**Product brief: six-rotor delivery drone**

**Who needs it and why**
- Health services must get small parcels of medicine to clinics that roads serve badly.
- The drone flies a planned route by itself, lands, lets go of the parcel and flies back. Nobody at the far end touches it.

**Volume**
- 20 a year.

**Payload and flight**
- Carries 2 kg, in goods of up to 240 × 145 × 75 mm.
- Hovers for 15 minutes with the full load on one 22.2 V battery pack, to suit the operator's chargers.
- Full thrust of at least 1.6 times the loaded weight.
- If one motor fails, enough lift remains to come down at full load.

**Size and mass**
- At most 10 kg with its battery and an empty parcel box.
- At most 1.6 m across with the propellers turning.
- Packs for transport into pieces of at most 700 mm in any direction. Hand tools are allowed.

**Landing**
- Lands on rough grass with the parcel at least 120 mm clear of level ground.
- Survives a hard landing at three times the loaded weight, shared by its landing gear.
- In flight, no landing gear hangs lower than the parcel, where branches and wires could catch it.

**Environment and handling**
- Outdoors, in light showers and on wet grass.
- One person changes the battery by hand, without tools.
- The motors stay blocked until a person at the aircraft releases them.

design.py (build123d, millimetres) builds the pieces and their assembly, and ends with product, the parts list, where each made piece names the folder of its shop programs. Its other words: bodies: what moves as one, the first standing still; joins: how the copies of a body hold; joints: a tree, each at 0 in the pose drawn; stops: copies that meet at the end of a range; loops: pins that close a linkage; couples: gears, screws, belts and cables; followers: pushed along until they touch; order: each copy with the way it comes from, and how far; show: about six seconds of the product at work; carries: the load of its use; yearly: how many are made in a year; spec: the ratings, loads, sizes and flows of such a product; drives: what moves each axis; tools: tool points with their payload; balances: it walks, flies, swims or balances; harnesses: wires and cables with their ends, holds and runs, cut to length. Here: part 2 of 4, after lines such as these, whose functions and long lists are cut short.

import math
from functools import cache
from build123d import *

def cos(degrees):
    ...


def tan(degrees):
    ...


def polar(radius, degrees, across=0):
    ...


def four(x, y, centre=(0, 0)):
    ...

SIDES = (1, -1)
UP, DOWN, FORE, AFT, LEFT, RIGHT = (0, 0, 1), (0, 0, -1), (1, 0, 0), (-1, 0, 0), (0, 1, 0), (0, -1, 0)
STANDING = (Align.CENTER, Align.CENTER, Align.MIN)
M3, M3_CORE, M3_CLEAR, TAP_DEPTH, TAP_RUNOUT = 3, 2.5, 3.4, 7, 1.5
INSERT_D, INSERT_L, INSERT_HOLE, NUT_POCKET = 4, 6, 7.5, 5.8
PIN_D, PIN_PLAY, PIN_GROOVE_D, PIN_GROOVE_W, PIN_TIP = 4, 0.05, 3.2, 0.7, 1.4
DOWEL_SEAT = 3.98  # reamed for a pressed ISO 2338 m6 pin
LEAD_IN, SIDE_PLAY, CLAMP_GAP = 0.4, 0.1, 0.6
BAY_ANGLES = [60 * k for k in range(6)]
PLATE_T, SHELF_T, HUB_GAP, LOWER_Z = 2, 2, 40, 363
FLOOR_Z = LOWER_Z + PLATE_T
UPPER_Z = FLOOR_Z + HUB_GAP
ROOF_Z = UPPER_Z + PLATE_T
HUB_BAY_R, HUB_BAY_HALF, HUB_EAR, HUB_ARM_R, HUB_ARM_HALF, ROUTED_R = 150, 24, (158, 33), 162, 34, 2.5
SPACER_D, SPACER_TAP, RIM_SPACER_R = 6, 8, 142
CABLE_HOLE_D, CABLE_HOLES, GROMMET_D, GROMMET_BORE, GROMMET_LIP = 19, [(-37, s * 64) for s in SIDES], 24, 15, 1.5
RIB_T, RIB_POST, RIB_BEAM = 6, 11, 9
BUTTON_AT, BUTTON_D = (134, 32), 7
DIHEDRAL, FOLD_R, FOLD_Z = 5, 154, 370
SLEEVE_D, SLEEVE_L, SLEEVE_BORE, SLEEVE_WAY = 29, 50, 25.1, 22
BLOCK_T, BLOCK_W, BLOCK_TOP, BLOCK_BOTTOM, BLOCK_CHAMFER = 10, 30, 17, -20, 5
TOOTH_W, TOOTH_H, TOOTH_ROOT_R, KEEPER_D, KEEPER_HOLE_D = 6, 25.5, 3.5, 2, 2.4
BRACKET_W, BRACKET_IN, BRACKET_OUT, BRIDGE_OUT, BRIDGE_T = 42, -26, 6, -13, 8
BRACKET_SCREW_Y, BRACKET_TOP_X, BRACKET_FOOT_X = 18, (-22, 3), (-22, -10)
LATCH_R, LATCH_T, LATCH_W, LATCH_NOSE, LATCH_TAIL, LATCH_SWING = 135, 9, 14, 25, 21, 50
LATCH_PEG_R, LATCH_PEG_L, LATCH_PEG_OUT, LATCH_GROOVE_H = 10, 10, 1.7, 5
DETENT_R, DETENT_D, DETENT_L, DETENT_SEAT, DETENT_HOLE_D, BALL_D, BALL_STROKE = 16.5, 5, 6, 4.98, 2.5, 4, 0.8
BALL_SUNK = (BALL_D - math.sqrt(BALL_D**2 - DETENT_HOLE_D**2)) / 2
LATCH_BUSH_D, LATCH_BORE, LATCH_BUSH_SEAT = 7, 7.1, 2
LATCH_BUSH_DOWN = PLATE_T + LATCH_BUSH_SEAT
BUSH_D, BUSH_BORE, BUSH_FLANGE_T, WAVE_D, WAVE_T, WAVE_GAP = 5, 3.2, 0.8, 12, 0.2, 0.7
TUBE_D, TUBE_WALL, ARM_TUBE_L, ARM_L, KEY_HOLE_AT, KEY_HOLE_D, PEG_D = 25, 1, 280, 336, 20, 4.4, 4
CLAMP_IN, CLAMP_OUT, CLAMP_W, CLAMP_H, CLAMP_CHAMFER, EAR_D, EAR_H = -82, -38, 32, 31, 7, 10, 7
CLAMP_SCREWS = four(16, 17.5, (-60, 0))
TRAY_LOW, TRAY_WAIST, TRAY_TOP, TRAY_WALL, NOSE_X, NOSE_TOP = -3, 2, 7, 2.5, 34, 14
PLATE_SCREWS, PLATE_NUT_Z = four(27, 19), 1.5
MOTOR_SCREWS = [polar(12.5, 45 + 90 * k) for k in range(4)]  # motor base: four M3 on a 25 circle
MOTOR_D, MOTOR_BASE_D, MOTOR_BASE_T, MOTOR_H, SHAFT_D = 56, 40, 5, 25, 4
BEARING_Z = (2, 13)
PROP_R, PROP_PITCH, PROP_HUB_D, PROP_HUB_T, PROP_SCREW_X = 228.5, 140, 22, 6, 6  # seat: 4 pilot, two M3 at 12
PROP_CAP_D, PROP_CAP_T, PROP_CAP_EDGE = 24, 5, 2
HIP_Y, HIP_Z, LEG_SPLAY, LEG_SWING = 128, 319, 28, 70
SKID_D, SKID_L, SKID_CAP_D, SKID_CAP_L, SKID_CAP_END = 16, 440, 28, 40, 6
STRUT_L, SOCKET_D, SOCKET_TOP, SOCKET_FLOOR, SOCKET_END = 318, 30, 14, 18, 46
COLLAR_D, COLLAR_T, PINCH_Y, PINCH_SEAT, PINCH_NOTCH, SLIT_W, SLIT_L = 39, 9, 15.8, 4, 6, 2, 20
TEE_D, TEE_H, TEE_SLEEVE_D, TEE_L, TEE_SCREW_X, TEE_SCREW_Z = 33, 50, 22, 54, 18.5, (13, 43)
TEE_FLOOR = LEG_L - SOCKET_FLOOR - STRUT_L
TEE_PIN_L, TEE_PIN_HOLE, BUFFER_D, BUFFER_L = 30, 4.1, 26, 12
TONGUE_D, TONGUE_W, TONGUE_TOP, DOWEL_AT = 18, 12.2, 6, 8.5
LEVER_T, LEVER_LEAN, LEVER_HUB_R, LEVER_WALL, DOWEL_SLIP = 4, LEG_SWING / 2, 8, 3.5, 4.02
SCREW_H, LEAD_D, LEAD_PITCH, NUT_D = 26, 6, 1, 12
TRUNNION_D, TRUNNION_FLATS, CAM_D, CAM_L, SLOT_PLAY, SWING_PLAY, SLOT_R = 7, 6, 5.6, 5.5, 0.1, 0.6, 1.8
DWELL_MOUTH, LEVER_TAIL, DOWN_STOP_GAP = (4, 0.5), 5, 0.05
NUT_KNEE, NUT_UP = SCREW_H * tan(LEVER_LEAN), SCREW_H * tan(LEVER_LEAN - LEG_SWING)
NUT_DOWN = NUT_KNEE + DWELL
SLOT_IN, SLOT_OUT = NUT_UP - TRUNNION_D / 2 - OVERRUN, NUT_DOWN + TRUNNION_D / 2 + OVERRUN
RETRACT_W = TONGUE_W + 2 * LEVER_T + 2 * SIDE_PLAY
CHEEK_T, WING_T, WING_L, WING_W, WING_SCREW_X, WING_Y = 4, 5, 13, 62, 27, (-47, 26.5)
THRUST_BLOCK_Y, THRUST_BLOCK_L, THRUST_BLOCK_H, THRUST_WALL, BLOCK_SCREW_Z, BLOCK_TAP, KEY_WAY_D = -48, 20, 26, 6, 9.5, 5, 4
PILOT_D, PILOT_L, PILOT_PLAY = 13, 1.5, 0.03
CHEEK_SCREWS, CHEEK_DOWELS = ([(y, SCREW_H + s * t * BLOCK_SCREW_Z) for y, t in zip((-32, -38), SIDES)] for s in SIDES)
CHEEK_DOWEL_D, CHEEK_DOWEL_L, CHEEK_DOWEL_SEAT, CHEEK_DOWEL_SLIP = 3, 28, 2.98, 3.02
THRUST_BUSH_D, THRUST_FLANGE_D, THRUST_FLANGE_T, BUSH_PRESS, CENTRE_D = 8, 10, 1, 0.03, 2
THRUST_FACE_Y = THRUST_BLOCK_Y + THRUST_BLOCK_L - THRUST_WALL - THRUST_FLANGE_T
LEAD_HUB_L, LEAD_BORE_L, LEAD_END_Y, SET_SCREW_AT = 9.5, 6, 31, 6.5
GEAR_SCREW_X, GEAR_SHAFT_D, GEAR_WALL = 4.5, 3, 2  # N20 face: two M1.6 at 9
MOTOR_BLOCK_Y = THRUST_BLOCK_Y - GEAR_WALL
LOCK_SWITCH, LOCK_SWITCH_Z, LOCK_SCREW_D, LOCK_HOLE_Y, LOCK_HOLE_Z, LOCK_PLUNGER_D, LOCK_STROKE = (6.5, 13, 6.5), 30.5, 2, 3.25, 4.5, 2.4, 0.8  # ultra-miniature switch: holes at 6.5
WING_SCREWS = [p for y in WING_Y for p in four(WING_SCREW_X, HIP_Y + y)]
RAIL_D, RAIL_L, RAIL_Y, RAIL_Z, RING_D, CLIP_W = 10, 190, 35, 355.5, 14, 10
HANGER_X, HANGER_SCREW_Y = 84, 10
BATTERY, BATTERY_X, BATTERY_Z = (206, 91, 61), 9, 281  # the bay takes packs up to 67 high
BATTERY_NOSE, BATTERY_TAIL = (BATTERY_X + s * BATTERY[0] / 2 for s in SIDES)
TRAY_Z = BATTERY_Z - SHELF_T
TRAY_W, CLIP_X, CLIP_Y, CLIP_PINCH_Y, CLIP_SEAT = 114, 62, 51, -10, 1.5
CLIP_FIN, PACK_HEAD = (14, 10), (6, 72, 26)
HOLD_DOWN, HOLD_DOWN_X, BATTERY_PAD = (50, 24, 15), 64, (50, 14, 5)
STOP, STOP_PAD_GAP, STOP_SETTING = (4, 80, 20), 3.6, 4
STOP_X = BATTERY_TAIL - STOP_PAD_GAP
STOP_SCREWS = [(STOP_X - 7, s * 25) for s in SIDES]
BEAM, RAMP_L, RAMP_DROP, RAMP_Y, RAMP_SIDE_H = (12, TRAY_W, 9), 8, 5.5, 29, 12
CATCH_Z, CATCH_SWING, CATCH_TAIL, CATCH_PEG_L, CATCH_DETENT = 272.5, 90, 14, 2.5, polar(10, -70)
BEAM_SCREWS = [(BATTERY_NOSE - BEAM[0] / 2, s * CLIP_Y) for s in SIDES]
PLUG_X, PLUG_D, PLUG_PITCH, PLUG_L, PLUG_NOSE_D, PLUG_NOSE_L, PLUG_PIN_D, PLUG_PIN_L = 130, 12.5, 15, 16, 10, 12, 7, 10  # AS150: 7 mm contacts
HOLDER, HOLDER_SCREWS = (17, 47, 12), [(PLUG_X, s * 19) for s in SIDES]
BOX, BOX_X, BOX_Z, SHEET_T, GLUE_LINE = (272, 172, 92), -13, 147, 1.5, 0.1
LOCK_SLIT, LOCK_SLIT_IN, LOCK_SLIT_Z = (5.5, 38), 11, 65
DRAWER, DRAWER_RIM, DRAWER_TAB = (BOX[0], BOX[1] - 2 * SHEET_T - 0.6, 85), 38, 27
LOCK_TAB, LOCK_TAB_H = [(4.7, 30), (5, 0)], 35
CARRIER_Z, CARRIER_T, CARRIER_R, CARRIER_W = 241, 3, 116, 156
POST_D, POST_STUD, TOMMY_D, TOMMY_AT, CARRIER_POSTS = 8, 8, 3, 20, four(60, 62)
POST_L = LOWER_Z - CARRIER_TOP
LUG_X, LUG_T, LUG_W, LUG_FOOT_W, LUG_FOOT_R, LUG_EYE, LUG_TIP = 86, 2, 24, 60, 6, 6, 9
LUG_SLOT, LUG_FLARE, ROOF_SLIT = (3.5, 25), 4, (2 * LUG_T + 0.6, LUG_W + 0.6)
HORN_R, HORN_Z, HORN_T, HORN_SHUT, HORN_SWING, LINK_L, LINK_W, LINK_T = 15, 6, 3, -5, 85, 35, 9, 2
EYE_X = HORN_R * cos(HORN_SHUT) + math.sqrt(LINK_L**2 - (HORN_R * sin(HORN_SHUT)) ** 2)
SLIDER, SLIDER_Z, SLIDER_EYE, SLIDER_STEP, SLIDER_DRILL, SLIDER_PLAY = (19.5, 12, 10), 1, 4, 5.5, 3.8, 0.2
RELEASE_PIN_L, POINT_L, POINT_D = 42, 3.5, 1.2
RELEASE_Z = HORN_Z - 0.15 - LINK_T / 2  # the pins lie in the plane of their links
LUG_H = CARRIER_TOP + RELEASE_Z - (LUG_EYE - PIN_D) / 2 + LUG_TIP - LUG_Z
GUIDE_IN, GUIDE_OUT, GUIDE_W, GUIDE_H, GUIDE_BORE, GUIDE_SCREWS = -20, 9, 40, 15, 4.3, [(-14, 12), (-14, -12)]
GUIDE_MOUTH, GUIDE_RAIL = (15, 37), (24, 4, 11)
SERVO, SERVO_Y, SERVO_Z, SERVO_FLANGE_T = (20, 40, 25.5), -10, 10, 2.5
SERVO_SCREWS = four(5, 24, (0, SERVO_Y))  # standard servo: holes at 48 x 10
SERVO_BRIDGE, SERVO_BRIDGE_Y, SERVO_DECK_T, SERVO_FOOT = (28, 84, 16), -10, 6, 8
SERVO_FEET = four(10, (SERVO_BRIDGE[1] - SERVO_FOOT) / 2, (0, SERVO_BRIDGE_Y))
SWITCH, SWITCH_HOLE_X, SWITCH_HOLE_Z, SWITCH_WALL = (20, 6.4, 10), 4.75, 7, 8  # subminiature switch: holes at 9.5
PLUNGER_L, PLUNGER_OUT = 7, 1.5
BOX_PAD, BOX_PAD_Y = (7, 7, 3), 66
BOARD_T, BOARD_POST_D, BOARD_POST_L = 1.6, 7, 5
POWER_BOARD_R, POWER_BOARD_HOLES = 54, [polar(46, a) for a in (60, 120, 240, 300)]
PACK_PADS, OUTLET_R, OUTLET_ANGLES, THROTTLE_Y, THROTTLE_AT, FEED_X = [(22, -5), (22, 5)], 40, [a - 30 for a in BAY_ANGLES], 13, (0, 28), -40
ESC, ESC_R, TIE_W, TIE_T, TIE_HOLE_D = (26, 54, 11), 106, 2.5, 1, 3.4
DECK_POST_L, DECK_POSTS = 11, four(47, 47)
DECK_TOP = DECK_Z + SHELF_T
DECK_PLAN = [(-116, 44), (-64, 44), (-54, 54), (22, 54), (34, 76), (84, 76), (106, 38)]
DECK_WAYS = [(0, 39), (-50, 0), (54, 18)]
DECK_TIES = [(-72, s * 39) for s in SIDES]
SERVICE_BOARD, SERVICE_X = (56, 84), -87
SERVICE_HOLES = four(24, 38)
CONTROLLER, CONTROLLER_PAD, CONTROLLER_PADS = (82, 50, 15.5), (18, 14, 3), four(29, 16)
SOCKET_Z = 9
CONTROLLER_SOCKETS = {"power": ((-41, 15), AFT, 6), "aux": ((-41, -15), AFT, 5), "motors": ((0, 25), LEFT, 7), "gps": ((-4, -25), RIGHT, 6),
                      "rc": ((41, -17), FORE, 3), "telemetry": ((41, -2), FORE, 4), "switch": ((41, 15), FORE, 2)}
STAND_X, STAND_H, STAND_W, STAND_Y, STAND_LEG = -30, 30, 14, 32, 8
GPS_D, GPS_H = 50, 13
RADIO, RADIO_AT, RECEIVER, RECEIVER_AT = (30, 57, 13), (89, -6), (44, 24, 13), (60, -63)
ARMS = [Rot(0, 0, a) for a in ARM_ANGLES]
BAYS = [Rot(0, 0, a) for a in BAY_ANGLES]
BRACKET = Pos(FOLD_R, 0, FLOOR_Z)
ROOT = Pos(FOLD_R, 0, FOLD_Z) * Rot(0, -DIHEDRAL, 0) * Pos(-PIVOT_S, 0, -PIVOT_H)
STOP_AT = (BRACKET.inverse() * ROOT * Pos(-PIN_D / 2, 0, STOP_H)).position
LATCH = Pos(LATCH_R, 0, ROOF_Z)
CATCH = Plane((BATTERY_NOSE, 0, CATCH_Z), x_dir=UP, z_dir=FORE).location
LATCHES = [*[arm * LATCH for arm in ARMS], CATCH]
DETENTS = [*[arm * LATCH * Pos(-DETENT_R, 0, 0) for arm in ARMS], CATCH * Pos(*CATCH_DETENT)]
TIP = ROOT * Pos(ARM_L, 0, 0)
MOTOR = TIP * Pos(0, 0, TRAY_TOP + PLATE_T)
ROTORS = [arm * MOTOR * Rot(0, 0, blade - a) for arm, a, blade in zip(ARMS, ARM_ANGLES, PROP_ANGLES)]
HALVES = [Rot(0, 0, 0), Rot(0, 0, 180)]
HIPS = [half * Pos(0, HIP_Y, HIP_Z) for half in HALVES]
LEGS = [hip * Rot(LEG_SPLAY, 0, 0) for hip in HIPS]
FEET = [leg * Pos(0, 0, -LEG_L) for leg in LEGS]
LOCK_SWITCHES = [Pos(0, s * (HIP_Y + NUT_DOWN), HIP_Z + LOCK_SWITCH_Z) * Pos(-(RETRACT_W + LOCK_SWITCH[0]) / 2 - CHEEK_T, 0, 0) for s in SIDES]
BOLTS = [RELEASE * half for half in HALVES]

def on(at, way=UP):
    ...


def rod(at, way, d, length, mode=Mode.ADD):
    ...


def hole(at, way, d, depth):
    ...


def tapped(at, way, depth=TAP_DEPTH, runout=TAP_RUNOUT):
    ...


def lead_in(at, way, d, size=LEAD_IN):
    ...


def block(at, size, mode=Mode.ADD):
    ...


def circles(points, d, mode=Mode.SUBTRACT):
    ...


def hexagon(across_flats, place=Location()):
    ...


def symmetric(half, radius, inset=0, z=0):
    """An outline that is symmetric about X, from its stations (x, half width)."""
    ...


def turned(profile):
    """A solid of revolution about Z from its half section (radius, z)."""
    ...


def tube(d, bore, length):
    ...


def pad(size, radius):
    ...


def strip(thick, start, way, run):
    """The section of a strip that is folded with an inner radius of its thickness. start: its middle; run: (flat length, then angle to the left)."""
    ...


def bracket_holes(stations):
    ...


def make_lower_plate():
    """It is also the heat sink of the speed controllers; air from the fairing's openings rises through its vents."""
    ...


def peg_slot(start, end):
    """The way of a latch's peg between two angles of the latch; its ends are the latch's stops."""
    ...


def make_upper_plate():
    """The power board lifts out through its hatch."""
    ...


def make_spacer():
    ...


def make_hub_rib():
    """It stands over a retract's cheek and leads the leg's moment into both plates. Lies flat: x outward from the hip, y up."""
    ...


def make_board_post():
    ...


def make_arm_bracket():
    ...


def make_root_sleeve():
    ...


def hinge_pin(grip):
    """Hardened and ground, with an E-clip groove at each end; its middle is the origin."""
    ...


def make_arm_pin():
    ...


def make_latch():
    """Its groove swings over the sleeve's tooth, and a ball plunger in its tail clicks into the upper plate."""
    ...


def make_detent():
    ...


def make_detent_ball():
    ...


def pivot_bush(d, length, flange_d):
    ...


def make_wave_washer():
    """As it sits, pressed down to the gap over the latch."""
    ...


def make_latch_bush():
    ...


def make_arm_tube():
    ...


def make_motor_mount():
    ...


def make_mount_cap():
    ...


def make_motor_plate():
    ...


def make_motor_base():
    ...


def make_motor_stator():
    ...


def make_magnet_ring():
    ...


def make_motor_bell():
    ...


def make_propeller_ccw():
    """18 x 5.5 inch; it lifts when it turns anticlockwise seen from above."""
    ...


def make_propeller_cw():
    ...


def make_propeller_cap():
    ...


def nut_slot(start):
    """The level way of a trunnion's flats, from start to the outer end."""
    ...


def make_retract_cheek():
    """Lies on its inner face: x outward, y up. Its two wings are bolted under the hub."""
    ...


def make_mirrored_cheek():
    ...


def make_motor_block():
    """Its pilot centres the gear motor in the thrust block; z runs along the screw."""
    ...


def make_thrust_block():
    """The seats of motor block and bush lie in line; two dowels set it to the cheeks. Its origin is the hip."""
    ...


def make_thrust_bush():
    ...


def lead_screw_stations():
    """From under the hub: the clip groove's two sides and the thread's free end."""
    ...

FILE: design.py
def make_lead_screw():
    """Its hub takes the gear motor's shaft."""
    journal, groove, end = lead_screw_stations()
    r = LEAD_D / 2
    with BuildPart() as part:
        add(turned([(0, end + CENTRE_D * cos(30)), (CENTRE_D / 2, end), (r - 0.7, end), (r, end + 0.7), (r, groove - 2.5), (r - 0.7, groove - 2.5), (r - 0.7, groove - 1),
                    (r, groove - 1), (r, groove), (2.5, groove), (2.5, journal), (r, journal), (r, 0), (THRUST_FLANGE_D / 2, 0), (THRUST_FLANGE_D / 2, LEAD_HUB_L), (0, LEAD_HUB_L)]))
        hole((0, 0, LEAD_HUB_L), DOWN, GEAR_SHAFT_D, LEAD_BORE_L)
        lead_in((0, 0, LEAD_HUB_L), DOWN, GEAR_SHAFT_D)
        hole((THRUST_FLANGE_D / 2, 0, SET_SCREW_AT), AFT, M3, THRUST_FLANGE_D)
    return part.part


def make_barrel_nut():
    """The flats of its trunnions bear in the cheeks and in the levers' dwell; one end presses the lock switch."""
    body, reach = TONGUE_W / 2 - SIDE_PLAY, RETRACT_W / 2 + CHEEK_T
    with BuildPart() as part:
        Cylinder(CAM_D / 2, 2 * (reach + CAM_L), rotation=(0, 90, 0))
        chamfer(part.edges().filter_by(GeomType.CIRCLE), LEAD_IN)
        with BuildSketch(Plane.YZ):
            Circle(TRUNNION_D / 2)
            Rectangle(NUT_D, TRUNNION_FLATS, mode=Mode.INTERSECT)
        extrude(amount=reach, both=True)
        Cylinder(NUT_D / 2, 2 * body, rotation=(0, 90, 0))
        hole((0, -NUT_D / 2, 0), LEFT, LEAD_D, NUT_D)
    return part.part


def make_leg_lever():
    """Lies flat: x outward, y up, with the leg down. Its slot runs out from the pivot into the dwell, which is level when the tail meets the thrust block."""
    near, far = SCREW_H - 0.5, SCREW_H / cos(LEVER_LEAN) + 0.2
    up, down, heel = 90 - LEVER_LEAN, LEG_SPLAY - 90, SOCKET_TOP - 0.6
    wall, tip, roof = TRUNNION_D / 2 + LEVER_WALL, SLOT_OUT + LEVER_WALL, SCREW_H + (TRUNNION_FLATS + SLOT_PLAY) / 2
    tail, stop = THRUST_BLOCK_Y + THRUST_BLOCK_L - LEVER_TAIL, SCREW_H - THRUST_BLOCK_H / 2 - DOWN_STOP_GAP
    with BuildPart() as part:
        with BuildSketch() as side:
            Polygon(polar(heel, down, -6), polar(heel, down, 6), (tip, SCREW_H - wall), (tip, SCREW_H + wall), (NUT_KNEE - wall * tan(up / 2), SCREW_H + wall),
                    (0, stop), (tail, stop), (tail, stop - LEVER_TAIL), (-LEVER_HUB_R - 1, 0), align=None)
            fillet([v for v in side.vertices() if v.X > tail + 1 and v.Y < SCREW_H], 4)
            fillet(side.vertices().group_by(Axis.Y)[-1], wall)
            fillet(side.vertices().group_by(Axis.X)[0], 1)
            with Locations(polar((near + far) / 2, up)):
                SlotCenterToCenter(far - near, TRUNNION_D + SWING_PLAY, rotation=up, mode=Mode.SUBTRACT)
            nut_slot(NUT_KNEE - SLOT_R)
            with Locations((NUT_KNEE, roof)):
                Polygon((0, 0), (DWELL_MOUTH[0], 0), (0, DWELL_MOUTH[1]), align=None, mode=Mode.SUBTRACT)
            Circle(PIN_D / 2, mode=Mode.SUBTRACT)
            circles([polar(DOWEL_AT, down)], DOWEL_SLIP)
        extrude(amount=LEVER_T)
        lead_in((0, 0, LEVER_T), DOWN, PIN_D)
    return part.part


def make_leg_socket():
    pinch = -SOCKET_END + COLLAR_T / 2
    with BuildPart() as part:
        add(turned([(0, -SOCKET_FLOOR), ((TUBE_D + PIN_PLAY) / 2, -SOCKET_FLOOR), ((TUBE_D + PIN_PLAY) / 2, -SOCKET_END), (COLLAR_D / 2, -SOCKET_END), (COLLAR_D / 2, COLLAR_T - SOCKET_END), (SOCKET_D / 2, COLLAR_T - SOCKET_END),
                    (SOCKET_D / 2, -SOCKET_TOP - 1), (SOCKET_D / 2 - 1, -SOCKET_TOP), (TONGUE_D / 2, -SOCKET_TOP), (TONGUE_D / 2, TONGUE_TOP - 2), (TONGUE_D / 2 - 2, TONGUE_TOP), (0, TONGUE_TOP)]))
        lead_in((0, 0, -SOCKET_END), UP, TUBE_D + PIN_PLAY)
        for s in SIDES:
            block((s * (TONGUE_W + TONGUE_D) / 2, 0, -SOCKET_TOP), (TONGUE_D, TONGUE_D, SOCKET_TOP + TONGUE_TOP), Mode.SUBTRACT)
        hole((TONGUE_W / 2, 0, 0), AFT, PIN_D, TONGUE_W)
        hole((TONGUE_W / 2, 0, -DOWEL_AT), AFT, DOWEL_SEAT, TONGUE_W)
        for z in (0, -DOWEL_AT):
            lead_in((TONGUE_W / 2, 0, z), AFT, PIN_D)
        block((0, COLLAR_D / 2, -SOCKET_END), (SLIT_W, COLLAR_D, SLIT_L), Mode.SUBTRACT)
        hole((0, 0, SLIT_L - SOCKET_END), LEFT, SLIT_W, COLLAR_D)
        hole((0, PINCH_Y, pinch), AFT, M3, COLLAR_D)
        hole((0, PINCH_Y, pinch), FORE, M3_CLEAR, COLLAR_D)
        with BuildSketch(Plane.YZ.offset(PINCH_SEAT)):
            SlotCenterPoint((COLLAR_D / 2, pinch), (PINCH_Y, pinch), PINCH_NOTCH)
        extrude(amount=COLLAR_D, mode=Mode.SUBTRACT)
    return part.part


def make_leg_pin():
    return hinge_pin(RETRACT_W + 2 * CHEEK_T)


def make_gear_motor():
    """N20 gear motor with its encoder board; the face is z = 0."""
    with BuildPart() as part:
        rod((0, 0, -24), UP, 12, 15)
        block((0, 0, -24), (12, 10, 15), Mode.INTERSECT)
        block((0, 0, -9), (12, 10, 9))
        block((0, 0, -25.5), (16, 12, 1.5))
        block((0, 0, -29.5), (16, 11, 4))
        rod((0, 0, 0), UP, 4, 0.7)
        hole((0, 0, -3), UP, GEAR_SHAFT_D + 0.06, 4)
        for s in SIDES:
            hole((s * GEAR_SCREW_X, 0, 0), DOWN, 1.6, 3)
    return part.part


def make_gear_shaft():
    with BuildPart() as part:
        rod((0, 0, -3), UP, GEAR_SHAFT_D, 13)
        block((0, 2, 2), (4, 2, 8), Mode.SUBTRACT)
    return part.part


def make_lock_switch():
    with BuildPart() as part:
        Box(*LOCK_SWITCH, align=STANDING)
        for s in SIDES:
            hole((-LOCK_SWITCH[0] / 2, s * LOCK_HOLE_Y, LOCK_HOLE_Z), FORE, LOCK_SCREW_D + 0.2, LOCK_SWITCH[0])
        hole((0, 0, 0), UP, LOCK_PLUNGER_D + 0.1, LOCK_SWITCH[2] - 1)
    return part.part


def make_lock_plunger():
    with BuildPart() as part:
        Cylinder(LOCK_PLUNGER_D / 2, 6, align=STANDING)
        fillet(part.edges().sort_by(Axis.Z)[0], LOCK_PLUNGER_D / 2 - 0.1)
    return part.part


def make_leg_strut():
    with BuildPart() as part:
        add(tube(TUBE_D, TUBE_D - 2 * TUBE_WALL, STRUT_L))
        hole((0, -TUBE_D / 2, KEY_HOLE_AT), LEFT, TEE_PIN_HOLE, TUBE_D)
    return part.part


def make_skid():
    with BuildPart() as part:
        rod((-SKID_L / 2, 0, 0), FORE, SKID_D, SKID_L)
        hole((-SKID_L / 2, 0, 0), FORE, SKID_D - 2 * TUBE_WALL, SKID_L)
        hole((0, -SKID_D / 2, 0), LEFT, KEY_HOLE_D, SKID_D)
    return part.part


def make_tee_half():
    """Two pairs of screws close its socket, at the floor and at the mouth."""
    low, high = TEE_SCREW_Z
    with BuildPart() as part:
        Cylinder(TEE_SLEEVE_D / 2, TEE_L, rotation=(0, 90, 0))
        chamfer(part.edges().filter_by(GeomType.CIRCLE), 1.5)
        add(turned([(0, -2), (TEE_SLEEVE_D / 2 - 1, -2), (TEE_D / 2, 8), (TEE_D / 2, TEE_H - 2), (TEE_D / 2 - 1, TEE_H), (0, TEE_H)]))
        with BuildSketch(Plane.XZ):
            with Locations((0, (low + EAR_D / 2) / 2)):
                RectangleRounded(2 * TEE_SCREW_X + EAR_D, low + EAR_D / 2, EAR_D / 2)
            with Locations((0, high - 1)):
                RectangleRounded(2 * TEE_SCREW_X + EAR_D, EAR_D + 4, EAR_D / 2)
        extrude(amount=EAR_H, both=True)
        split(bisect_by=Plane((0, CLAMP_GAP / 2, 0), z_dir=LEFT))
        hole((-TEE_L / 2, 0, 0), FORE, SKID_D, TEE_L)
        hole((0, 0, TEE_FLOOR - 0.5), UP, TUBE_D, TEE_H)
        rod((0, SKID_D / 2 - 1.5, 0), LEFT, PEG_D, 3)  # peg that centres the skid
        hole((0, 0, TEE_FLOOR + KEY_HOLE_AT), LEFT, TEE_PIN_HOLE, TEE_PIN_L / 2 + 0.2)
        for z in TEE_SCREW_Z:
            for s in SIDES:
                hole((s * TEE_SCREW_X, 0, z), LEFT, M3_CLEAR, EAR_H)
            extrude(hexagon(NUT_POCKET, Pos(-TEE_SCREW_X, EAR_H, z) * Rot(90, 0, 0)), 2, mode=Mode.SUBTRACT)
    return part.part


def make_skid_buffer():
    """It meets the ground before the tee does"""
    with BuildPart() as part:
        Cylinder(BUFFER_D / 2, BUFFER_L, align=STANDING)
        fillet(part.edges().filter_by(GeomType.CIRCLE), 2)
        hole((0, 0, 0), UP, SKID_D - 0.4, BUFFER_L)
    return part.part


def make_skid_cap():
    with BuildPart() as part:
        rod((0, 0, SKID_CAP_END), DOWN, SKID_CAP_D, SKID_CAP_L)
        fillet(part.edges().filter_by(GeomType.CIRCLE), 5)
        with Locations(*[(0, 0, -6 - 6 * k) for k in range(4)]):
            Torus(SKID_CAP_D / 2, 1.2, mode=Mode.SUBTRACT)
        hole((0, 0, 0), DOWN, SKID_D - 0.4, SKID_CAP_L)
    return part.part


# Battery


def make_rail():
    return tube(RAIL_D, RAIL_D - 2 * TUBE_WALL, RAIL_L)


def make_rail_hanger():
    """The screw through its slit side also pinches the rail."""
    top, low = LOWER_Z - RAIL_Z, -RING_D / 2
    with BuildPart() as part:
        with BuildSketch(Plane.XY.offset(low)):
            SlotCenterToCenter(2 * HANGER_SCREW_Y, CLIP_W, rotation=90)
        extrude(amount=top - low)
        hole((-CLIP_W / 2, 0, 0), FORE, RAIL_D + 0.1, CLIP_W)
        block((0, -HANGER_SCREW_Y, -SLIT_W / 2), (CLIP_W, 2 * HANGER_SCREW_Y, SLIT_W), Mode.SUBTRACT)
        for s in SIDES:
            lead_in((s * CLIP_W / 2, 0, 0), (-s, 0, 0), RAIL_D + 0.1)
            hole((0, s * HANGER_SCREW_Y, low), UP, M3_CLEAR, top - low)
            hole((0, s * HANGER_SCREW_Y, low), UP, INSERT_D, INSERT_L)
    return part.part


def make_tray_clip():
    r, y, foot = RING_D / 2, CLIP_Y - RAIL_Y, BATTERY_Z - RAIL_Z
    with BuildPart() as part:
        with BuildSketch(Plane.YZ) as side:
            Polygon((CLIP_PINCH_Y - 4.5, r), (CLIP_PINCH_Y - 4.5, -r), (y - 4, -r), (y - 4, foot), (y + 4, foot), (y + 4, r), align=None)
            fillet(side.vertices().group_by(Axis.Y)[-1].sort_by(Axis.X)[-1], 12)
            fillet(side.vertices().group_by(Axis.Y)[1].sort_by(Axis.X)[-1], 2)
        extrude(amount=CLIP_W / 2, both=True)
        with BuildSketch(Plane.XY.offset(foot)):  # wedges that lead the pack in
            Polygon((-CLIP_W / 2, y - 4), (CLIP_W / 2, y - 4), *[(s * (CLIP_W / 2 + CLIP_FIN[0]), y + v) for s, v in ((1, 3), (1, 4), (-1, 4), (-1, 3))], align=None)
        extrude(amount=CLIP_FIN[1])
        hole((-CLIP_W / 2, 0, 0), FORE, RAIL_D + 0.1, CLIP_W)
        for s in SIDES:
            lead_in((s * CLIP_W / 2, 0, 0), (-s, 0, 0), RAIL_D + 0.1)
        block((0, CLIP_PINCH_Y, -SLIT_W / 2), (CLIP_W, -2 * CLIP_PINCH_Y, SLIT_W), Mode.SUBTRACT)
        hole((0, CLIP_PINCH_Y, -r), UP, M3_CLEAR, RING_D)
        hole((0, CLIP_PINCH_Y, -r), UP, 6.4, CLIP_SEAT)
        hole((0, CLIP_PINCH_Y, r), DOWN, INSERT_D, INSERT_L)
        hole((0, y, foot), UP, INSERT_D, INSERT_HOLE)
    return part.part


def make_battery_tray():
    with BuildPart() as part:
        with BuildSketch():
            RectangleRounded(2 * BATTERY_NOSE, TRAY_W, 5)
            circles(four(CLIP_X, CLIP_Y) + BEAM_SCREWS, M3_CLEAR)
            with Locations(*STOP_SCREWS):
                SlotCenterToCenter(STOP_SETTING, M3_CLEAR, mode=Mode.SUBTRACT)
            RectangleRounded(56, 66, 8, mode=Mode.SUBTRACT)
            with GridLocations(2 * CLIP_X, 0, 2, 1):
                RectangleRounded(30, 50, 8, mode=Mode.SUBTRACT)
        extrude(amount=SHELF_T)
    return part.part


def make_battery_stop():
    """It is set along two slots of the tray to the pack's length."""
    with BuildPart() as part:
        block((-STOP[0] / 2, 0, 0), STOP)
        for x, y in STOP_SCREWS:
            with BuildSketch(Plane.XZ.offset(-y)):
                Polygon((0, 0), (0, STOP[2]), (-STOP[0], STOP[2]), (-13, INSERT_HOLE + 1), (-13, 0), align=None)
            extrude(amount=CLIP_W / 2, both=True)
            hole((x - STOP_X, y, 0), UP, INSERT_D, INSERT_HOLE)
    return part.part


def make_catch_beam():
    """It hangs under the tray's front edge, carries the battery's catch, and leads the pack up and in."""
    face, slot = Pos(-BATTERY_NOSE, 0, -TRAY_Z) * CATCH, peg_slot(-CATCH_SWING, 0)
    drop, inner, outer = TRAY_Z - CATCH_Z + CATCH_TAIL + 0.5, CLIP_Y - 4, BEAM[1] / 2
    with BuildPart() as part:
        with BuildSketch(Plane.XZ.offset(-outer)):
            Polygon((-3, -BEAM[2]), (RAMP_L, -BEAM[2]), (RAMP_L, SHELF_T - RAMP_DROP), (0.3, SHELF_T), (0.3, 0), (-3, 0), align=None)
        extrude(amount=outer - RAMP_Y)
        with BuildSketch(Plane.XY.offset(-BEAM[2])):
            Polygon((0.3, inner), (RAMP_L, outer - 3), (RAMP_L, outer), (0.3, outer), align=None)
        extrude(amount=BEAM[2] + RAMP_SIDE_H)
        mirror(about=Plane.XZ)
        with Locations((-BEAM[0] / 2, 0, -BEAM[2])):
            add(pad(BEAM, 3))
        block((-8, 0, -drop), (16, 30, drop))
        with Locations(face):
            Cylinder(LATCH_BORE / 2 + 0.1, 2 * LATCH_BUSH_DOWN, mode=Mode.SUBTRACT)
            Cylinder(INSERT_D / 2, 2 * (LATCH_BUSH_DOWN + INSERT_HOLE), mode=Mode.SUBTRACT)
            hole((*CATCH_DETENT, 0), DOWN, DETENT_HOLE_D, 2)
        extrude(face * slot, CATCH_PEG_L + 0.5, dir=AFT, mode=Mode.SUBTRACT)
        for x, y in BEAM_SCREWS:
            hole((x - BATTERY_NOSE, y, 0), DOWN, INSERT_D, INSERT_HOLE)
    return part.part


def make_battery_catch():
    """It turns up in front of the pack, and its rounded edge pushes the pack into the pad."""
    with BuildPart() as part:
        with BuildSketch() as plan:
            Polygon((-CATCH_TAIL, -4), (0, -14), (7, -14), (12, -LATCH_W / 2), (LATCH_NOSE, -6), (LATCH_NOSE, 6), (0, LATCH_W / 2), (-CATCH_TAIL, 4), align=None)
            fillet(plan.vertices(), 3)
        extrude(amount=LATCH_T)
        fillet(part.edges().group_by(Axis.Z)[0], 1.5)
        hole((0, 0, 0), UP, LATCH_BORE, LATCH_T)
        hole((*CATCH_DETENT, 0), UP, DETENT_SEAT, LATCH_T)
        rod((-LATCH_PEG_R, 0, 0), DOWN, PIN_D, CATCH_PEG_L)
    return part.part


def make_battery():
    """Its management board and balance socket lie under a cover on its nose."""
    nose, low = BATTERY[0] / 2, BATTERY[2] - PACK_HEAD[2] - 5
    with BuildPart() as part:
        Box(*BATTERY, align=STANDING)
        fillet(part.edges(), 4)
        block((nose + PACK_HEAD[0] / 2, 0, low), PACK_HEAD)
        block((nose + PACK_HEAD[0], 22, low + 4), (10, 20.2, 6), Mode.SUBTRACT)  # JST XH 7 socket for the charger
    return part.part


def make_battery_pad():
    return pad(BATTERY_PAD, 3)


def make_hold_down():
    """A foam wedge under the lower plate that presses the pack onto its tray. Lies flat: y down."""
    with BuildPart() as part:
        with BuildSketch() as side:
            Trapezoid(*HOLD_DOWN[:2], 62, align=(Align.CENTER, Align.MIN))
            fillet(side.vertices().group_by(Axis.Y)[-1], 16)
        extrude(amount=HOLD_DOWN[2])
    return part.part


def band(width, height, wide, thick, radius):
    """A tie round a bundle that stands on z = 0."""
    with BuildPart() as part:
        for grow, mode in ((thick, Mode.ADD), (0, Mode.SUBTRACT)):
            with BuildSketch(Plane.YZ) as loop:
                with Locations((0, height / 2)):
                    Rectangle(width + 2 * grow, height + 2 * grow)
                fillet(loop.vertices().group_by(Axis.Y)[-1], radius + grow)
            extrude(amount=wide / 2, both=True, mode=mode)
    return part.part


def make_male_contact():
    """The pin ends inside its hood; the lead leaves at z = 0."""
    with BuildPart() as part:
        rod((0, 0, 0), UP, PLUG_D, PLUG_L + PLUG_NOSE_L)
        chamfer(part.edges().sort_by(Axis.Z)[0], 1)
        hole((0, 0, PLUG_L), UP, PLUG_NOSE_D + 0.2, PLUG_NOSE_L)
        rod((0, 0, PLUG_L), UP, PLUG_PIN_D, PLUG_PIN_L)
    return part.part


def make_female_contact():
    """The sleeve lies sunk in an insulating nose, which enters the other's hood."""
    with BuildPart() as part:
        rod((0, 0, 0), UP, PLUG_D, PLUG_L)
        chamfer(part.edges().sort_by(Axis.Z)[0], 1)
        rod((0, 0, PLUG_L), UP, PLUG_NOSE_D, PLUG_NOSE_L)
        chamfer(part.edges().sort_by(Axis.Z)[-1], 0.7)
        hole((0, 0, PLUG_L + PLUG_NOSE_L), DOWN, PLUG_PIN_D, PLUG_PIN_L + 1)
    return part.part


def make_socket_holder():
    """It keeps both sockets above the pack's way out."""
    with BuildPart() as part:
        add(pad(HOLDER, 6))
        for s, (_, y) in zip(SIDES, HOLDER_SCREWS):
            hole((0, s * PLUG_PITCH / 2, 0), UP, PLUG_D + 0.3, HOLDER[2])
            hole((0, y, 0), UP, INSERT_D, HOLDER[2])
    return part.part


# Parcel carrier


def make_carrier_post():
    r, top = POST_D / 2, POST_L + POST_STUD
    with BuildPart() as part:
        add(turned([(0, 0), (r - LEAD_IN, 0), (r, LEAD_IN), (r, POST_L - LEAD_IN), (r - LEAD_IN, POST_L), (M3 / 2, POST_L), (M3 / 2, top - LEAD_IN), (M3 / 2 - LEAD_IN, top), (0, top)]))
        tapped((0, 0, 0), UP)
        hole((-r, 0, TOMMY_AT), FORE, TOMMY_D, POST_D)  # for the bar that tightens it
    return part.part


def make_carrier_plate():
    with BuildPart() as part:
        with BuildSketch() as plan:
            Circle(CARRIER_R)
            Rectangle(3 * CARRIER_R, CARRIER_W, mode=Mode.INTERSECT)
            fillet([v for v in plan.vertices() if abs(v.Y) > 1], 10)
            circles(CARRIER_POSTS, M3_CLEAR)
            with Locations((BOX_X, 0)):
                circles(SERVO_FEET, M3_CLEAR)
                with PolarLocations(LUG_X, 2):
                    RectangleRounded(*[size + 0.5 for size in GUIDE_MOUTH], ROUTED_R, mode=Mode.SUBTRACT)
                    circles(GUIDE_SCREWS, M3_CLEAR)
                circles(four(42, 36), 28)
        extrude(amount=CARRIER_T)
    return part.part


def make_pin_guide():
    """Its funnel reaches down through the carrier plate; two rails guide the slider, and a wall carries the box switch."""
    throat = RELEASE_Z - GUIDE_BORE / 2 - 0.2
    with BuildPart() as part:
        with Locations(((GUIDE_IN + GUIDE_OUT) / 2, 0)):
            add(pad((GUIDE_OUT - GUIDE_IN, GUIDE_W, GUIDE_H), 3))
        with Locations((0, 0, -CARRIER_T)):
            add(pad((*GUIDE_MOUTH, CARRIER_T), ROUTED_R))
        block((-(SWITCH[1] + SWITCH_WALL) / 2, 0, GUIDE_H), (SWITCH_WALL, SWITCH[0] - 4, SWITCH[2]))
        for z, flare in ((-CARRIER_T, LUG_FLARE), (throat, 0)):
            with BuildSketch(Plane.XY.offset(z)):
                Rectangle(*[size + 2 * flare for size in LUG_SLOT])
        loft(mode=Mode.SUBTRACT)
        block((0, 0, 0), (*LUG_SLOT, GUIDE_H), Mode.SUBTRACT)
        hole((GUIDE_IN, 0, RELEASE_Z), FORE, GUIDE_BORE, GUIDE_OUT - GUIDE_IN)
        lead_in((GUIDE_IN, 0, RELEASE_Z), FORE, GUIDE_BORE)
        for s, (x, y) in zip(SIDES, GUIDE_SCREWS):
            block((GUIDE_IN - GUIDE_RAIL[0] / 2, s * ((SLIDER[1] + GUIDE_RAIL[1]) / 2 + SLIDER_PLAY), 0), GUIDE_RAIL)
            hole((x, y, 0), UP, INSERT_D, INSERT_HOLE)
            hole((-SWITCH[1] / 2, s * SWITCH_HOLE_X, GUIDE_H + SWITCH_HOLE_Z), AFT, 1.7, SWITCH_WALL)
    return part.part


def slider_blank():
    with BuildPart() as part:
        with Locations((SLIDER[0] / 2 - SLIDER_EYE, 0, 0)):
            add(pad(SLIDER, 1))
        hole((0, 0, 0), UP, M3, SLIDER[2])
    return part.part


def make_pin_slider():
    """Its link eye is the origin; the link lies in the step under its tail, and the pin is pressed in flush with the step."""
    seat = (SLIDER[0] - SLIDER_EYE, 0, RELEASE_Z - SLIDER_Z)
    with BuildPart() as part:
        add(slider_blank())
        block((0, 0, 0), (2 * SLIDER_STEP, SLIDER[1], HORN_Z - SLIDER_Z), Mode.SUBTRACT)
        hole(seat, AFT, DOWEL_SEAT, seat[0] - SLIDER_STEP)
        with Locations(on((SLIDER_STEP, 0, seat[2]), AFT)):
            Cone(SLIDER_DRILL / 2, 0, SLIDER_DRILL / 2 / tan(59), align=STANDING, mode=Mode.SUBTRACT)
        lead_in(seat, AFT, DOWEL_SEAT)
    return part.part


def make_release_pin():
    """Its point finds the lug's eye and draws the box up."""
    r = PIN_D / 2
    return turned([(0, 0), (r - LEAD_IN, 0), (r, LEAD_IN), (r, RELEASE_PIN_L - POINT_L), (POINT_D / 2, RELEASE_PIN_L), (0, RELEASE_PIN_L)])


def make_release_link():
    with BuildPart() as part:
        with BuildSketch():
            with Locations((LINK_L / 2, 0)):
                SlotCenterToCenter(LINK_L, LINK_W)
            circles([(0, 0), (LINK_L, 0)], BUSH_D + 0.2)
        extrude(amount=LINK_T)
    return part.part


def make_link_bush():
    return pivot_bush(BUSH_D, LINK_T + 3 * SIDE_PLAY, 8)


def make_servo_bridge():
    width, length, height = SERVO_BRIDGE
    with BuildPart() as part:
        with Locations((0, SERVO_BRIDGE_Y, 0)):
            add(pad(SERVO_BRIDGE, 2))
        block((0, SERVO_BRIDGE_Y, 0), (width, length - 2 * SERVO_FOOT, height - SERVO_DECK_T), Mode.SUBTRACT)
        block((0, SERVO_Y, 0), (SERVO[0] + 0.6, SERVO[1] + 0.6, height), Mode.SUBTRACT)
        for x, y in SERVO_SCREWS:
            hole((x, y, height), DOWN, INSERT_D, SERVO_DECK_T)
        for x, y in SERVO_FEET:
            hole((x, y, 0), UP, INSERT_D, INSERT_HOLE)
    return part.part


def make_servo():
    """Its output points down from the origin."""
    flange = SERVO_BRIDGE[2] - SERVO_Z
    with BuildPart() as part:
        with Locations((0, SERVO_Y, 0)):
            add(pad(SERVO, 2))
        block((0, SERVO_Y, flange), (SERVO[0] - 1, SERVO[1] + 15, SERVO_FLANGE_T))
        for x, y in SERVO_SCREWS:
            hole((x, y, flange), UP, 4, SERVO_FLANGE_T)
        hole((0, 0, 0), UP, 6, 5)
    return part.part


def make_servo_output():
    with BuildPart() as part:
        rod((0, 0, 5), DOWN, 5.9, 8)
        hole((0, 0, -3), UP, M3, 6.5)
    return part.part


def make_servo_horn():
    with BuildPart() as part:
        with BuildSketch():
            SlotCenterToCenter(2 * HORN_R, 8)
            Circle(6)
            circles([(s * HORN_R, 0) for s in SIDES], M3)
            Circle(1.6, mode=Mode.SUBTRACT)
        extrude(amount=HORN_T)
        hole((0, 0, 1), UP, 5.9, HORN_T)  # 25-tooth servo spline
    return part.part


def make_box_switch():
    with BuildPart() as part:
        Box(*SWITCH, align=STANDING)
        for s in SIDES:
            hole((s * SWITCH_HOLE_X, -SWITCH[1] / 2, SWITCH_HOLE_Z), LEFT, 2.4, SWITCH[1])
            block((s * 4, 0, SWITCH[2]), (0.6, 3, 3))
        hole((0, 0, 0), UP, 3.1, PLUNGER_L)
    return part.part


def make_switch_plunger():
    with BuildPart() as part:
        Cylinder(1.5, PLUNGER_L, align=STANDING)
    return part.part


def make_box_pad():
    return pad(BOX_PAD, 2)


def sleeve_run():
    """From the edge of the outer roof, round the floor, to the edge of the inner roof that is glued under it."""
    across, high = (size - 4 * SHEET_T for size in BOX[1:])
    return [(across, 90), (high, 90), (across, 90), (high - SHEET_T - GLUE_LINE, 90), (across - 2, 0)]


def make_box_cover():
    """A sleeve of one blank, whose floor carries the drawer."""
    section = strip(SHEET_T, (BOX[1] / 2 - 2 * SHEET_T, BOX[2] - SHEET_T / 2), AFT, sleeve_run())
    with BuildPart() as part:
        extrude(Plane.YZ * section, BOX[0] / 2, both=True)
        with PolarLocations(0, 2):
            block((LUG_X - LUG_T / 2, 0, BOX[2] - 5), (*ROOF_SLIT, 5), Mode.SUBTRACT)
            block((BOX[0] / 2 - LOCK_SLIT_IN, -BOX[1] / 2, LOCK_SLIT_Z - LOCK_SLIT[1] / 2), (LOCK_SLIT[0], 5, LOCK_SLIT[1]), Mode.SUBTRACT)
    return part.part


def make_box_bottom():
    """The drawer. Its corner tabs are glued to its sides; a sprung tab at each end stands in a slit of the sleeve, and a finger presses it in."""
    (length, width, height), t, bend = DRAWER, SHEET_T, 2 * SHEET_T
    inner = width - 2 * (t + GLUE_LINE)
    ends, sides = (strip(t, ((t - span) / 2, high), RIGHT, [(high - bend, 90), (span - 2 * bend, 90), (high - bend, 0)]) for span, high in ((length, height), (inner, DRAWER_RIM)))
    tabs = strip(t, (length / 2 - bend - DRAWER_TAB, (t - width) / 2), FORE, [(DRAWER_TAB, 90), (width - 2 * bend, 90), (DRAWER_TAB, 0)])
    lock = strip(t, ((length - t) / 2, 0), RIGHT, [(width / 2 - bend, -90), *LOCK_TAB])
    with BuildPart() as part:
        extrude(Plane.XZ * ends, inner / 2 - bend - 0.5, both=True)
        extrude(Plane.YZ * sides, length / 2 - bend - 0.5, both=True)
        for half in HALVES:
            with Locations(half):
                block(((length - t) / 2, 0, bend + 1), (t, width - 2 * bend - 1, height - bend - 1))
            extrude(half * Pos(0, 0, bend + 1) * tabs, DRAWER_RIM - bend - 1, dir=UP)
            extrude(half * Pos(0, 0, LOCK_SLIT_Z - t) * lock, LOCK_TAB_H / 2, both=True)
    return part.part


def lug_outline():
    """Seen along the pin, from the lug's tip at the origin."""
    with BuildSketch() as blade:
        Rectangle(LUG_W, 2 * LUG_H, align=(Align.CENTER, Align.MAX))
        fillet(blade.vertices().group_by(Axis.Y)[-1], LUG_TIP)
        circles([(0, -LUG_TIP)], LUG_EYE)
    return blade.sketch


def make_box_lug():
    """A throw-away strip under the sleeve's roof; its two ends stand up through the roof and take the release pins"""
    bend = 2 * LUG_T
    section = strip(LUG_T, (-LUG_X, LUG_H), RIGHT, [(LUG_H - bend, 90), (2 * LUG_X + LUG_T - 2 * bend, 90), (LUG_H - bend, 0)])
    with BuildPart() as part:
        extrude(Plane.XZ * section, LUG_W, both=True)
        extrude(Plane.YZ * Pos(0, LUG_H) * lug_outline(), 2 * LUG_X, both=True, mode=Mode.INTERSECT)
        add(pad((2 * (LUG_X - bend), LUG_FOOT_W, LUG_T), LUG_FOOT_R))
    return part.part


# Electrics


def make_power_board():
    with BuildPart() as part:
        with BuildSketch():
            Circle(POWER_BOARD_R)
            circles(POWER_BOARD_HOLES, 3.2)
            circles(PACK_PADS, 4.4)
        extrude(amount=BOARD_T)
    return part.part

def make_service_board():
    with BuildPart() as part:
        with BuildSketch():
            Rectangle(*SERVICE_BOARD)
            circles(SERVICE_HOLES, 3.2)
        extrude(amount=BOARD_T)
    return part.part


def make_speed_controller():
    with BuildPart() as part:
        Box(*ESC, align=STANDING)
        fillet(part.edges().filter_by(Axis.Y), 2)
        with Locations((0, ESC[1] / 2, ESC[2] / 2)):
            Box(19.4, 16.4, 8.4, mode=Mode.SUBTRACT)  # MR60 socket
    return part.part


def make_safety_switch():
    """The panel's outer face is z = 0."""
    with BuildPart() as part:
        rod((0, 0, -PLATE_T), DOWN, 9.5, 10)
        rod((0, 0, -PLATE_T), UP, BUTTON_D, PLATE_T + 4)
        rod((0, 0, 0), UP, 4, 8)
        for s in SIDES:
            block((s * 2.5, 0, -PLATE_T - 14), (2, 0.6, 4))
    return part.part


def make_switch_nut():
    with BuildPart() as part:
        extrude(hexagon(10), 2)
        hole((0, 0, 0), UP, BUTTON_D, 2)
    return part.part


def make_avionics_deck():
    with BuildPart() as part:
        with BuildSketch():
            add(symmetric(DECK_PLAN, 5))
            circles(DECK_POSTS + DECK_TIES + [(STAND_X, s * STAND_Y) for s in SIDES] + [(SERVICE_X + x, y) for x, y in SERVICE_HOLES], M3_CLEAR)
            circles(DECK_WAYS, CABLE_HOLE_D)
            circles([(0, 0), (SERVICE_X, 0)], 34)
        extrude(amount=SHELF_T)
    return part.part


def make_controller_pad():
    return pad(CONTROLLER_PAD, 2)


def gh_socket(at, out, pins):
    """The mouth of a JST GH socket in a case's side."""
    with Locations(Plane(at, x_dir=(-out[1], out[0], 0), z_dir=out)):
        Box(1.25 * pins + 1.7, 4.5, 6.4, mode=Mode.SUBTRACT)


def make_flight_controller():
    with BuildPart() as part:
        add(pad(CONTROLLER, 3))
        chamfer(part.edges().group_by(Axis.Z)[-1], 2)
        for at, out, pins in CONTROLLER_SOCKETS.values():
            gh_socket((*at, SOCKET_Z), out, pins)
    return part.part


def make_gps_stand():
    with BuildPart() as part:
        with BuildSketch(Plane.YZ) as arch:
            Rectangle(2 * STAND_Y + STAND_LEG, STAND_H, align=(Align.CENTER, Align.MIN))
            fillet(arch.vertices().group_by(Axis.Y)[-1], 10)
            RectangleRounded(2 * STAND_Y - STAND_LEG, 2 * (STAND_H - 4), 4, mode=Mode.SUBTRACT)
        extrude(amount=STAND_W / 2, both=True)
        rod((0, 0, STAND_H), DOWN, GPS_D - 6, 2)
        for s in SIDES:
            hole((0, s * STAND_Y, 0), UP, INSERT_D, INSERT_HOLE)
    return part.part


def make_gps():
    with BuildPart() as part:
        Cylinder(GPS_D / 2, GPS_H, align=STANDING)
        fillet(part.edges().sort_by(Axis.Z)[-1], 5)
    return part.part


def make_telemetry_radio():
    with BuildPart() as part:
        add(pad(RADIO, 2))
        rod((0, RADIO[1] / 2, RADIO[2] / 2), LEFT, 6.35, 5)
        gh_socket((-RADIO[0] / 2, 0, RADIO[2] / 2), AFT, 4)
    return part.part


def make_control_receiver():
    with BuildPart() as part:
        add(pad(RECEIVER, 2))
        gh_socket((0, RECEIVER[1] / 2, RECEIVER[2] / 2), LEFT, 3)
    return part.part


# Standard parts


@cache
def button_screw(length):
    with BuildPart() as part:
        add(turned([(0, -length), (1.15, -length), (M3 / 2, 0.35 - length), (M3 / 2, 0), (2.85, 0), (2.85, 0.3), (2.3, 1.1), (1.3, 1.65), (0, 1.65)]))
        extrude(hexagon(2, Pos(0, 0, 0.6)), 2, mode=Mode.SUBTRACT)
    return part.part


@cache
def cap_screw(length, d=M3, head=5.5, key=2.5):
    with BuildPart() as part:
        rod((0, 0, 0), UP, head, d)
        rod((0, 0, 0), DOWN, d, length)
        extrude(hexagon(key, Pos(0, 0, d / 2)), d, mode=Mode.SUBTRACT)
    return part.part


def make_set_screw():
    with BuildPart() as part:
        rod((0, 0, 0), DOWN, M3, 3)
        extrude(hexagon(1.5), -1.2, mode=Mode.SUBTRACT)
    return part.part


def tapping_screw(d, length=13):
    head, high = 0.95 * d, 0.83 * d
    return turned([(0, -length), (0.2, -length), (d / 2, 0.8 * d - length), (d / 2, 0), (head, 0), (head, 0.6 * high), (0.65 * head, high), (0, high)])


def make_lock_nut():
    with BuildPart() as part:
        extrude(hexagon(5.5), 2.4)
        rod((0, 0, 0), UP, 5, 4)
        hole((0, 0, 0), UP, M3, 4)
    return part.part


def make_insert():
    return turned([(M3 / 2, -INSERT_L), (INSERT_D / 2, -INSERT_L), (INSERT_D / 2, 0), (M3 / 2, 0)])


def e_clip(groove, outside, thick):
    with BuildPart() as part:
        add(tube(outside, groove, thick))
        block((outside / 2, 0, 0), (outside, 0.85 * groove, thick), Mode.SUBTRACT)
    return part.part


if __name__ == "__main__":
    insert, lock_nut, pin_clip, spacer, board_post = make_insert(), make_lock_nut(), e_clip(PIN_GROOVE_D, 7, 0.6), make_spacer(), make_board_post()
    motor_mount, mount_cap, propeller_cap, skid_cap = make_motor_mount(), make_mount_cap(), make_propeller_cap(), make_skid_cap()
    side_on, along_screw = Plane.YZ.location, Rot(-90, 0, 0)
    cheek_x = RETRACT_W / 2 + CHEEK_T
    crank = polar(HORN_R, HORN_SHUT)
    link_eyes = [bolt * Pos(*eye, HORN_Z) * Rot(180, 0, 0) for eye in (crank, (EYE_X, 0)) for bolt in BOLTS]
    link_head = Pos(0, 0, LINK_T + 3 * SIDE_PLAY + BUSH_FLANGE_T)
    board_feet = [Pos(x, y, FLOOR_Z) for x, y in POWER_BOARD_HOLES] + [Pos(SERVICE_X + x, y, DECK_TOP) for x, y in SERVICE_HOLES]
    male, female = make_male_contact(), make_female_contact()
    tees = [foot * half for foot in FEET for half in HALVES]

    def each(piece, frames, *places):
        return [frame * place * piece for frame in frames for place in places or [Location()]]

    def level(points, z, way=UP):
        return [on((x, y, z), way) for x, y in points]

    def dowel(length, d=PIN_D):
        return turned([(0, 0), (0.4 * d, 0), (d / 2, d / 10), (d / 2, length - d / 10), (0.4 * d, length), (0, length)])

    assembly = Compound(children=[
        Pos(0, 0, LOWER_Z) * make_lower_plate(),  # Lower plate
        Pos(0, 0, UPPER_Z) * make_upper_plate(),  # Upper plate
        *each(spacer, level([polar(RIM_SPACER_R, a) for a in BAY_ANGLES] + CARRIER_POSTS, FLOOR_Z)),  # Spacer
        *each(make_hub_rib(), HIPS, *[Pos(s * WING_SCREW_X - RIB_T / 2, 0, FLOOR_Z - HIP_Z) * side_on for s in SIDES]),  # Hub rib
        *each(button_screw(8), BAYS, on((RIM_SPACER_R, 0, LOWER_Z), DOWN)),  # Spacer screw, thread lock
        *each(button_screw(8), level(WING_SCREWS + CARRIER_POSTS, ROOF_Z)),  # Spacer screw, thread lock
        *each(make_arm_bracket(), ARMS, BRACKET),  # Arm bracket
        *each(button_screw(8), [arm * BRACKET for arm in ARMS], *level(bracket_holes(BRACKET_FOOT_X), -PLATE_T, DOWN)),  # Bracket screw, thread lock
        *each(button_screw(8), [arm * BRACKET for arm in ARMS], *level(bracket_holes(BRACKET_TOP_X), HUB_GAP + PLATE_T)),  # Bracket screw, thread lock
        *each(dowel(40), ARMS, BRACKET * on(STOP_AT + (0, 20, 0), RIGHT)),  # Stop pin
        *each(make_arm_pin(), ARMS, on((FOLD_R, 0, FOLD_Z), LEFT)),  # Arm pin
        *each(pin_clip, ARMS, *[Pos(FOLD_R, s * (BRACKET_W / 2 + 0.15), FOLD_Z) * Rot(-90 * s, 0, 180) for s in SIDES]),  # Arm pin clip
        *each(make_latch(), ARMS, LATCH),  # Latch
        CATCH * make_battery_catch(),  # Battery catch
        *each(dowel(LATCH_PEG_L), ARMS, LATCH * Pos(-LATCH_PEG_R, 0, -LATCH_PEG_OUT)),  # Latch peg
        *each(make_detent(), DETENTS),  # Detent
        *each(make_detent_ball(), DETENTS, Pos(0, 0, BALL_D / 2 - BALL_SUNK)),  # Detent ball
        *each(make_latch_bush(), LATCHES, Pos(0, 0, -LATCH_BUSH_DOWN)),  # Latch bush
        *each(make_wave_washer(), LATCHES, Pos(0, 0, LATCH_T)),  # Wave washer
        *each(button_screw(20), LATCHES, Pos(0, 0, LATCH_T + WAVE_GAP + BUSH_FLANGE_T)),  # Latch screw, thread lock
        *each(make_root_sleeve(), ARMS, ROOT),  # Root sleeve
        *each(make_arm_tube(), ARMS, ROOT * Pos(BLOCK_T, 0, 0)),  # Arm tube
        *each(cap_screw(3, KEEPER_D, 3.8, 1.5), ARMS, ROOT * Pos(BLOCK_T + KEY_HOLE_AT, 0, SLEEVE_D / 2)),  # Sleeve screw, thread lock
        *each(motor_mount, ARMS[::5], TIP),  # Front motor mount
        *each(motor_mount, ARMS[1:5], TIP),  # Motor mount
        *each(mount_cap, ARMS[::5], TIP),  # Front mount cap
        *each(mount_cap, ARMS[1:5], TIP),  # Mount cap
        *each(cap_screw(18), [arm * TIP for arm in ARMS], *level(CLAMP_SCREWS, EAR_H)),  # Clamp screw
        *each(lock_nut, ARMS, *[TIP * Pos(x, y, 2 - EAR_H) * Rot(180, 0, 0) for x, y in CLAMP_SCREWS]),  # Clamp nut
        *each(make_motor_plate(), ARMS, TIP * Pos(0, 0, TRAY_TOP)),  # Motor plate
        *each(cap_screw(12), [arm * MOTOR for arm in ARMS], *level(PLATE_SCREWS, 0)),  # Plate screw
        *each(lock_nut, ARMS, *[TIP * Pos(x, y, PLATE_NUT_Z) * Rot(180, 0, 0) for x, y in PLATE_SCREWS]),  # Plate nut
        *each(button_screw(6), [arm * MOTOR for arm in ARMS], *level(MOTOR_SCREWS, -PLATE_T, DOWN)),  # Motor screw, thread lock
        *each(make_motor_base(), ARMS, MOTOR),  # Motor base
        *each(make_motor_stator(), ARMS, MOTOR),  # Motor stator
        *each(tube(9, 5.9, 4), ARMS, *[MOTOR * Pos(0, 0, z) for z in BEARING_Z]),  # Bearing outer ring
        *each(tube(5.6, SHAFT_D, 4), ARMS, *[MOTOR * Pos(0, 0, z) for z in BEARING_Z]),  # Bearing inner ring
        *each(make_motor_bell(), ROTORS),  # Motor bell
        *each(make_magnet_ring(), ROTORS),  # Magnet ring
        *each(pin_clip, ARMS, MOTOR * Pos(0, 0, BEARING_Z[0] - 0.6)),  # Shaft clip
        *each(make_propeller_ccw(), ROTORS[0::2], Pos(0, 0, MOTOR_H)),  # Propeller CCW
        *each(make_propeller_cw(), ROTORS[1::2], Pos(0, 0, MOTOR_H)),  # Propeller CW
        *each(propeller_cap, ROTORS[:4] + ROTORS[5:], Pos(0, 0, MOTOR_H + PROP_HUB_T)),  # Hub cap
        *each(propeller_cap, ROTORS[4:5], Pos(0, 0, MOTOR_H + PROP_HUB_T)),  # Red hub cap
        *each(button_screw(16), ROTORS, *[Pos(s * PROP_SCREW_X, 0, MOTOR_H + PROP_HUB_T + PROP_CAP_T) for s in SIDES]),  # Cap screw, thread lock
        *each(make_motor_block(), HIPS, Pos(0, MOTOR_BLOCK_Y, SCREW_H) * along_screw),  # Motor block
        *each(button_screw(6), HIPS, *[on((0, MOTOR_BLOCK_Y, SCREW_H + s * BLOCK_SCREW_Z), RIGHT) for s in SIDES]),  # Block screw, thread lock
        *each(make_thrust_block(), HIPS),  # Thrust block
        *each(make_retract_cheek(), HIPS, Pos(RETRACT_W / 2, 0, 0) * side_on),  # Retract cheek
        *each(make_mirrored_cheek(), HIPS, HALVES[1] * Pos(RETRACT_W / 2, 0, 0) * side_on),  # Mirrored cheek
        *each(dowel(CHEEK_DOWEL_L, CHEEK_DOWEL_D), HIPS, *[on((-CHEEK_DOWEL_L / 2, y, z), FORE) for y, z in CHEEK_DOWELS]),  # Cheek dowel
        *each(button_screw(10), HIPS, *[on((s * cheek_x, y, z), (s, 0, 0)) for s in SIDES for y, z in CHEEK_SCREWS]),  # Cheek screw, thread lock
        *each(button_screw(12), level(WING_SCREWS, LOWER_Z - WING_T, DOWN)),  # Retract screw, thread lock
        *each(make_thrust_bush(), HIPS, Pos(0, THRUST_BLOCK_Y + THRUST_BLOCK_L, SCREW_H) * Rot(90, 0, 0)),  # Thrust bush
        *each(make_lead_screw(), HIPS, Pos(0, THRUST_FACE_Y, SCREW_H) * Rot(90, 0, 0)),  # Lead screw
        *each(e_clip(5, 11, 0.7), HIPS, Pos(0, THRUST_BLOCK_Y + THRUST_BLOCK_L + 0.15, SCREW_H) * along_screw),  # Lead screw clip
        *each(make_barrel_nut(), HIPS, Pos(0, NUT_DOWN, SCREW_H)),  # Barrel nut
        *each(make_set_screw(), HIPS, on((4, THRUST_FACE_Y - SET_SCREW_AT, SCREW_H), FORE)),  # Set screw, thread lock
        *each(make_gear_motor(), HIPS, Pos(0, MOTOR_BLOCK_Y, SCREW_H) * along_screw),  # Gear motor
        *each(make_gear_shaft(), HIPS, Pos(0, MOTOR_BLOCK_Y, SCREW_H) * along_screw * Rot(0, 0, -90)),  # Gear motor shaft
        *each(cap_screw(6, 1.6, 3, 1.5), HIPS, *[Pos(s * GEAR_SCREW_X, THRUST_BLOCK_Y + PILOT_L, SCREW_H) * along_screw for s in SIDES]),  # Gear motor screw, thread lock
        *each(make_lock_switch(), LOCK_SWITCHES),  # Lock switch
        *each(make_lock_plunger(), LOCK_SWITCHES, Pos(0, 0, SCREW_H + CAM_D / 2 - LOCK_SWITCH_Z)),  # Lock switch plunger
        *each(cap_screw(10, LOCK_SCREW_D, 3.8, 1.5), LOCK_SWITCHES, *[on((-LOCK_SWITCH[0] / 2, s * LOCK_HOLE_Y, LOCK_HOLE_Z), AFT) for s in SIDES]),  # Lock switch screw, nylon patch
        *each(make_leg_pin(), HIPS, on((0, 0, 0), FORE)),  # Leg pin
        *each(pin_clip, HIPS, *[half * Pos(-cheek_x - 0.15, 0, 0) * Rot(0, -90, 0) for half in HALVES]),  # Leg pin clip
        *each(make_leg_lever(), HIPS, *[Pos(x, 0, 0) * side_on for x in (TONGUE_W / 2, -TONGUE_W / 2 - LEVER_T)]),  # Leg lever
        *each(dowel(20), LEGS, on((10, 0, -DOWEL_AT), AFT)),  # Lever dowel
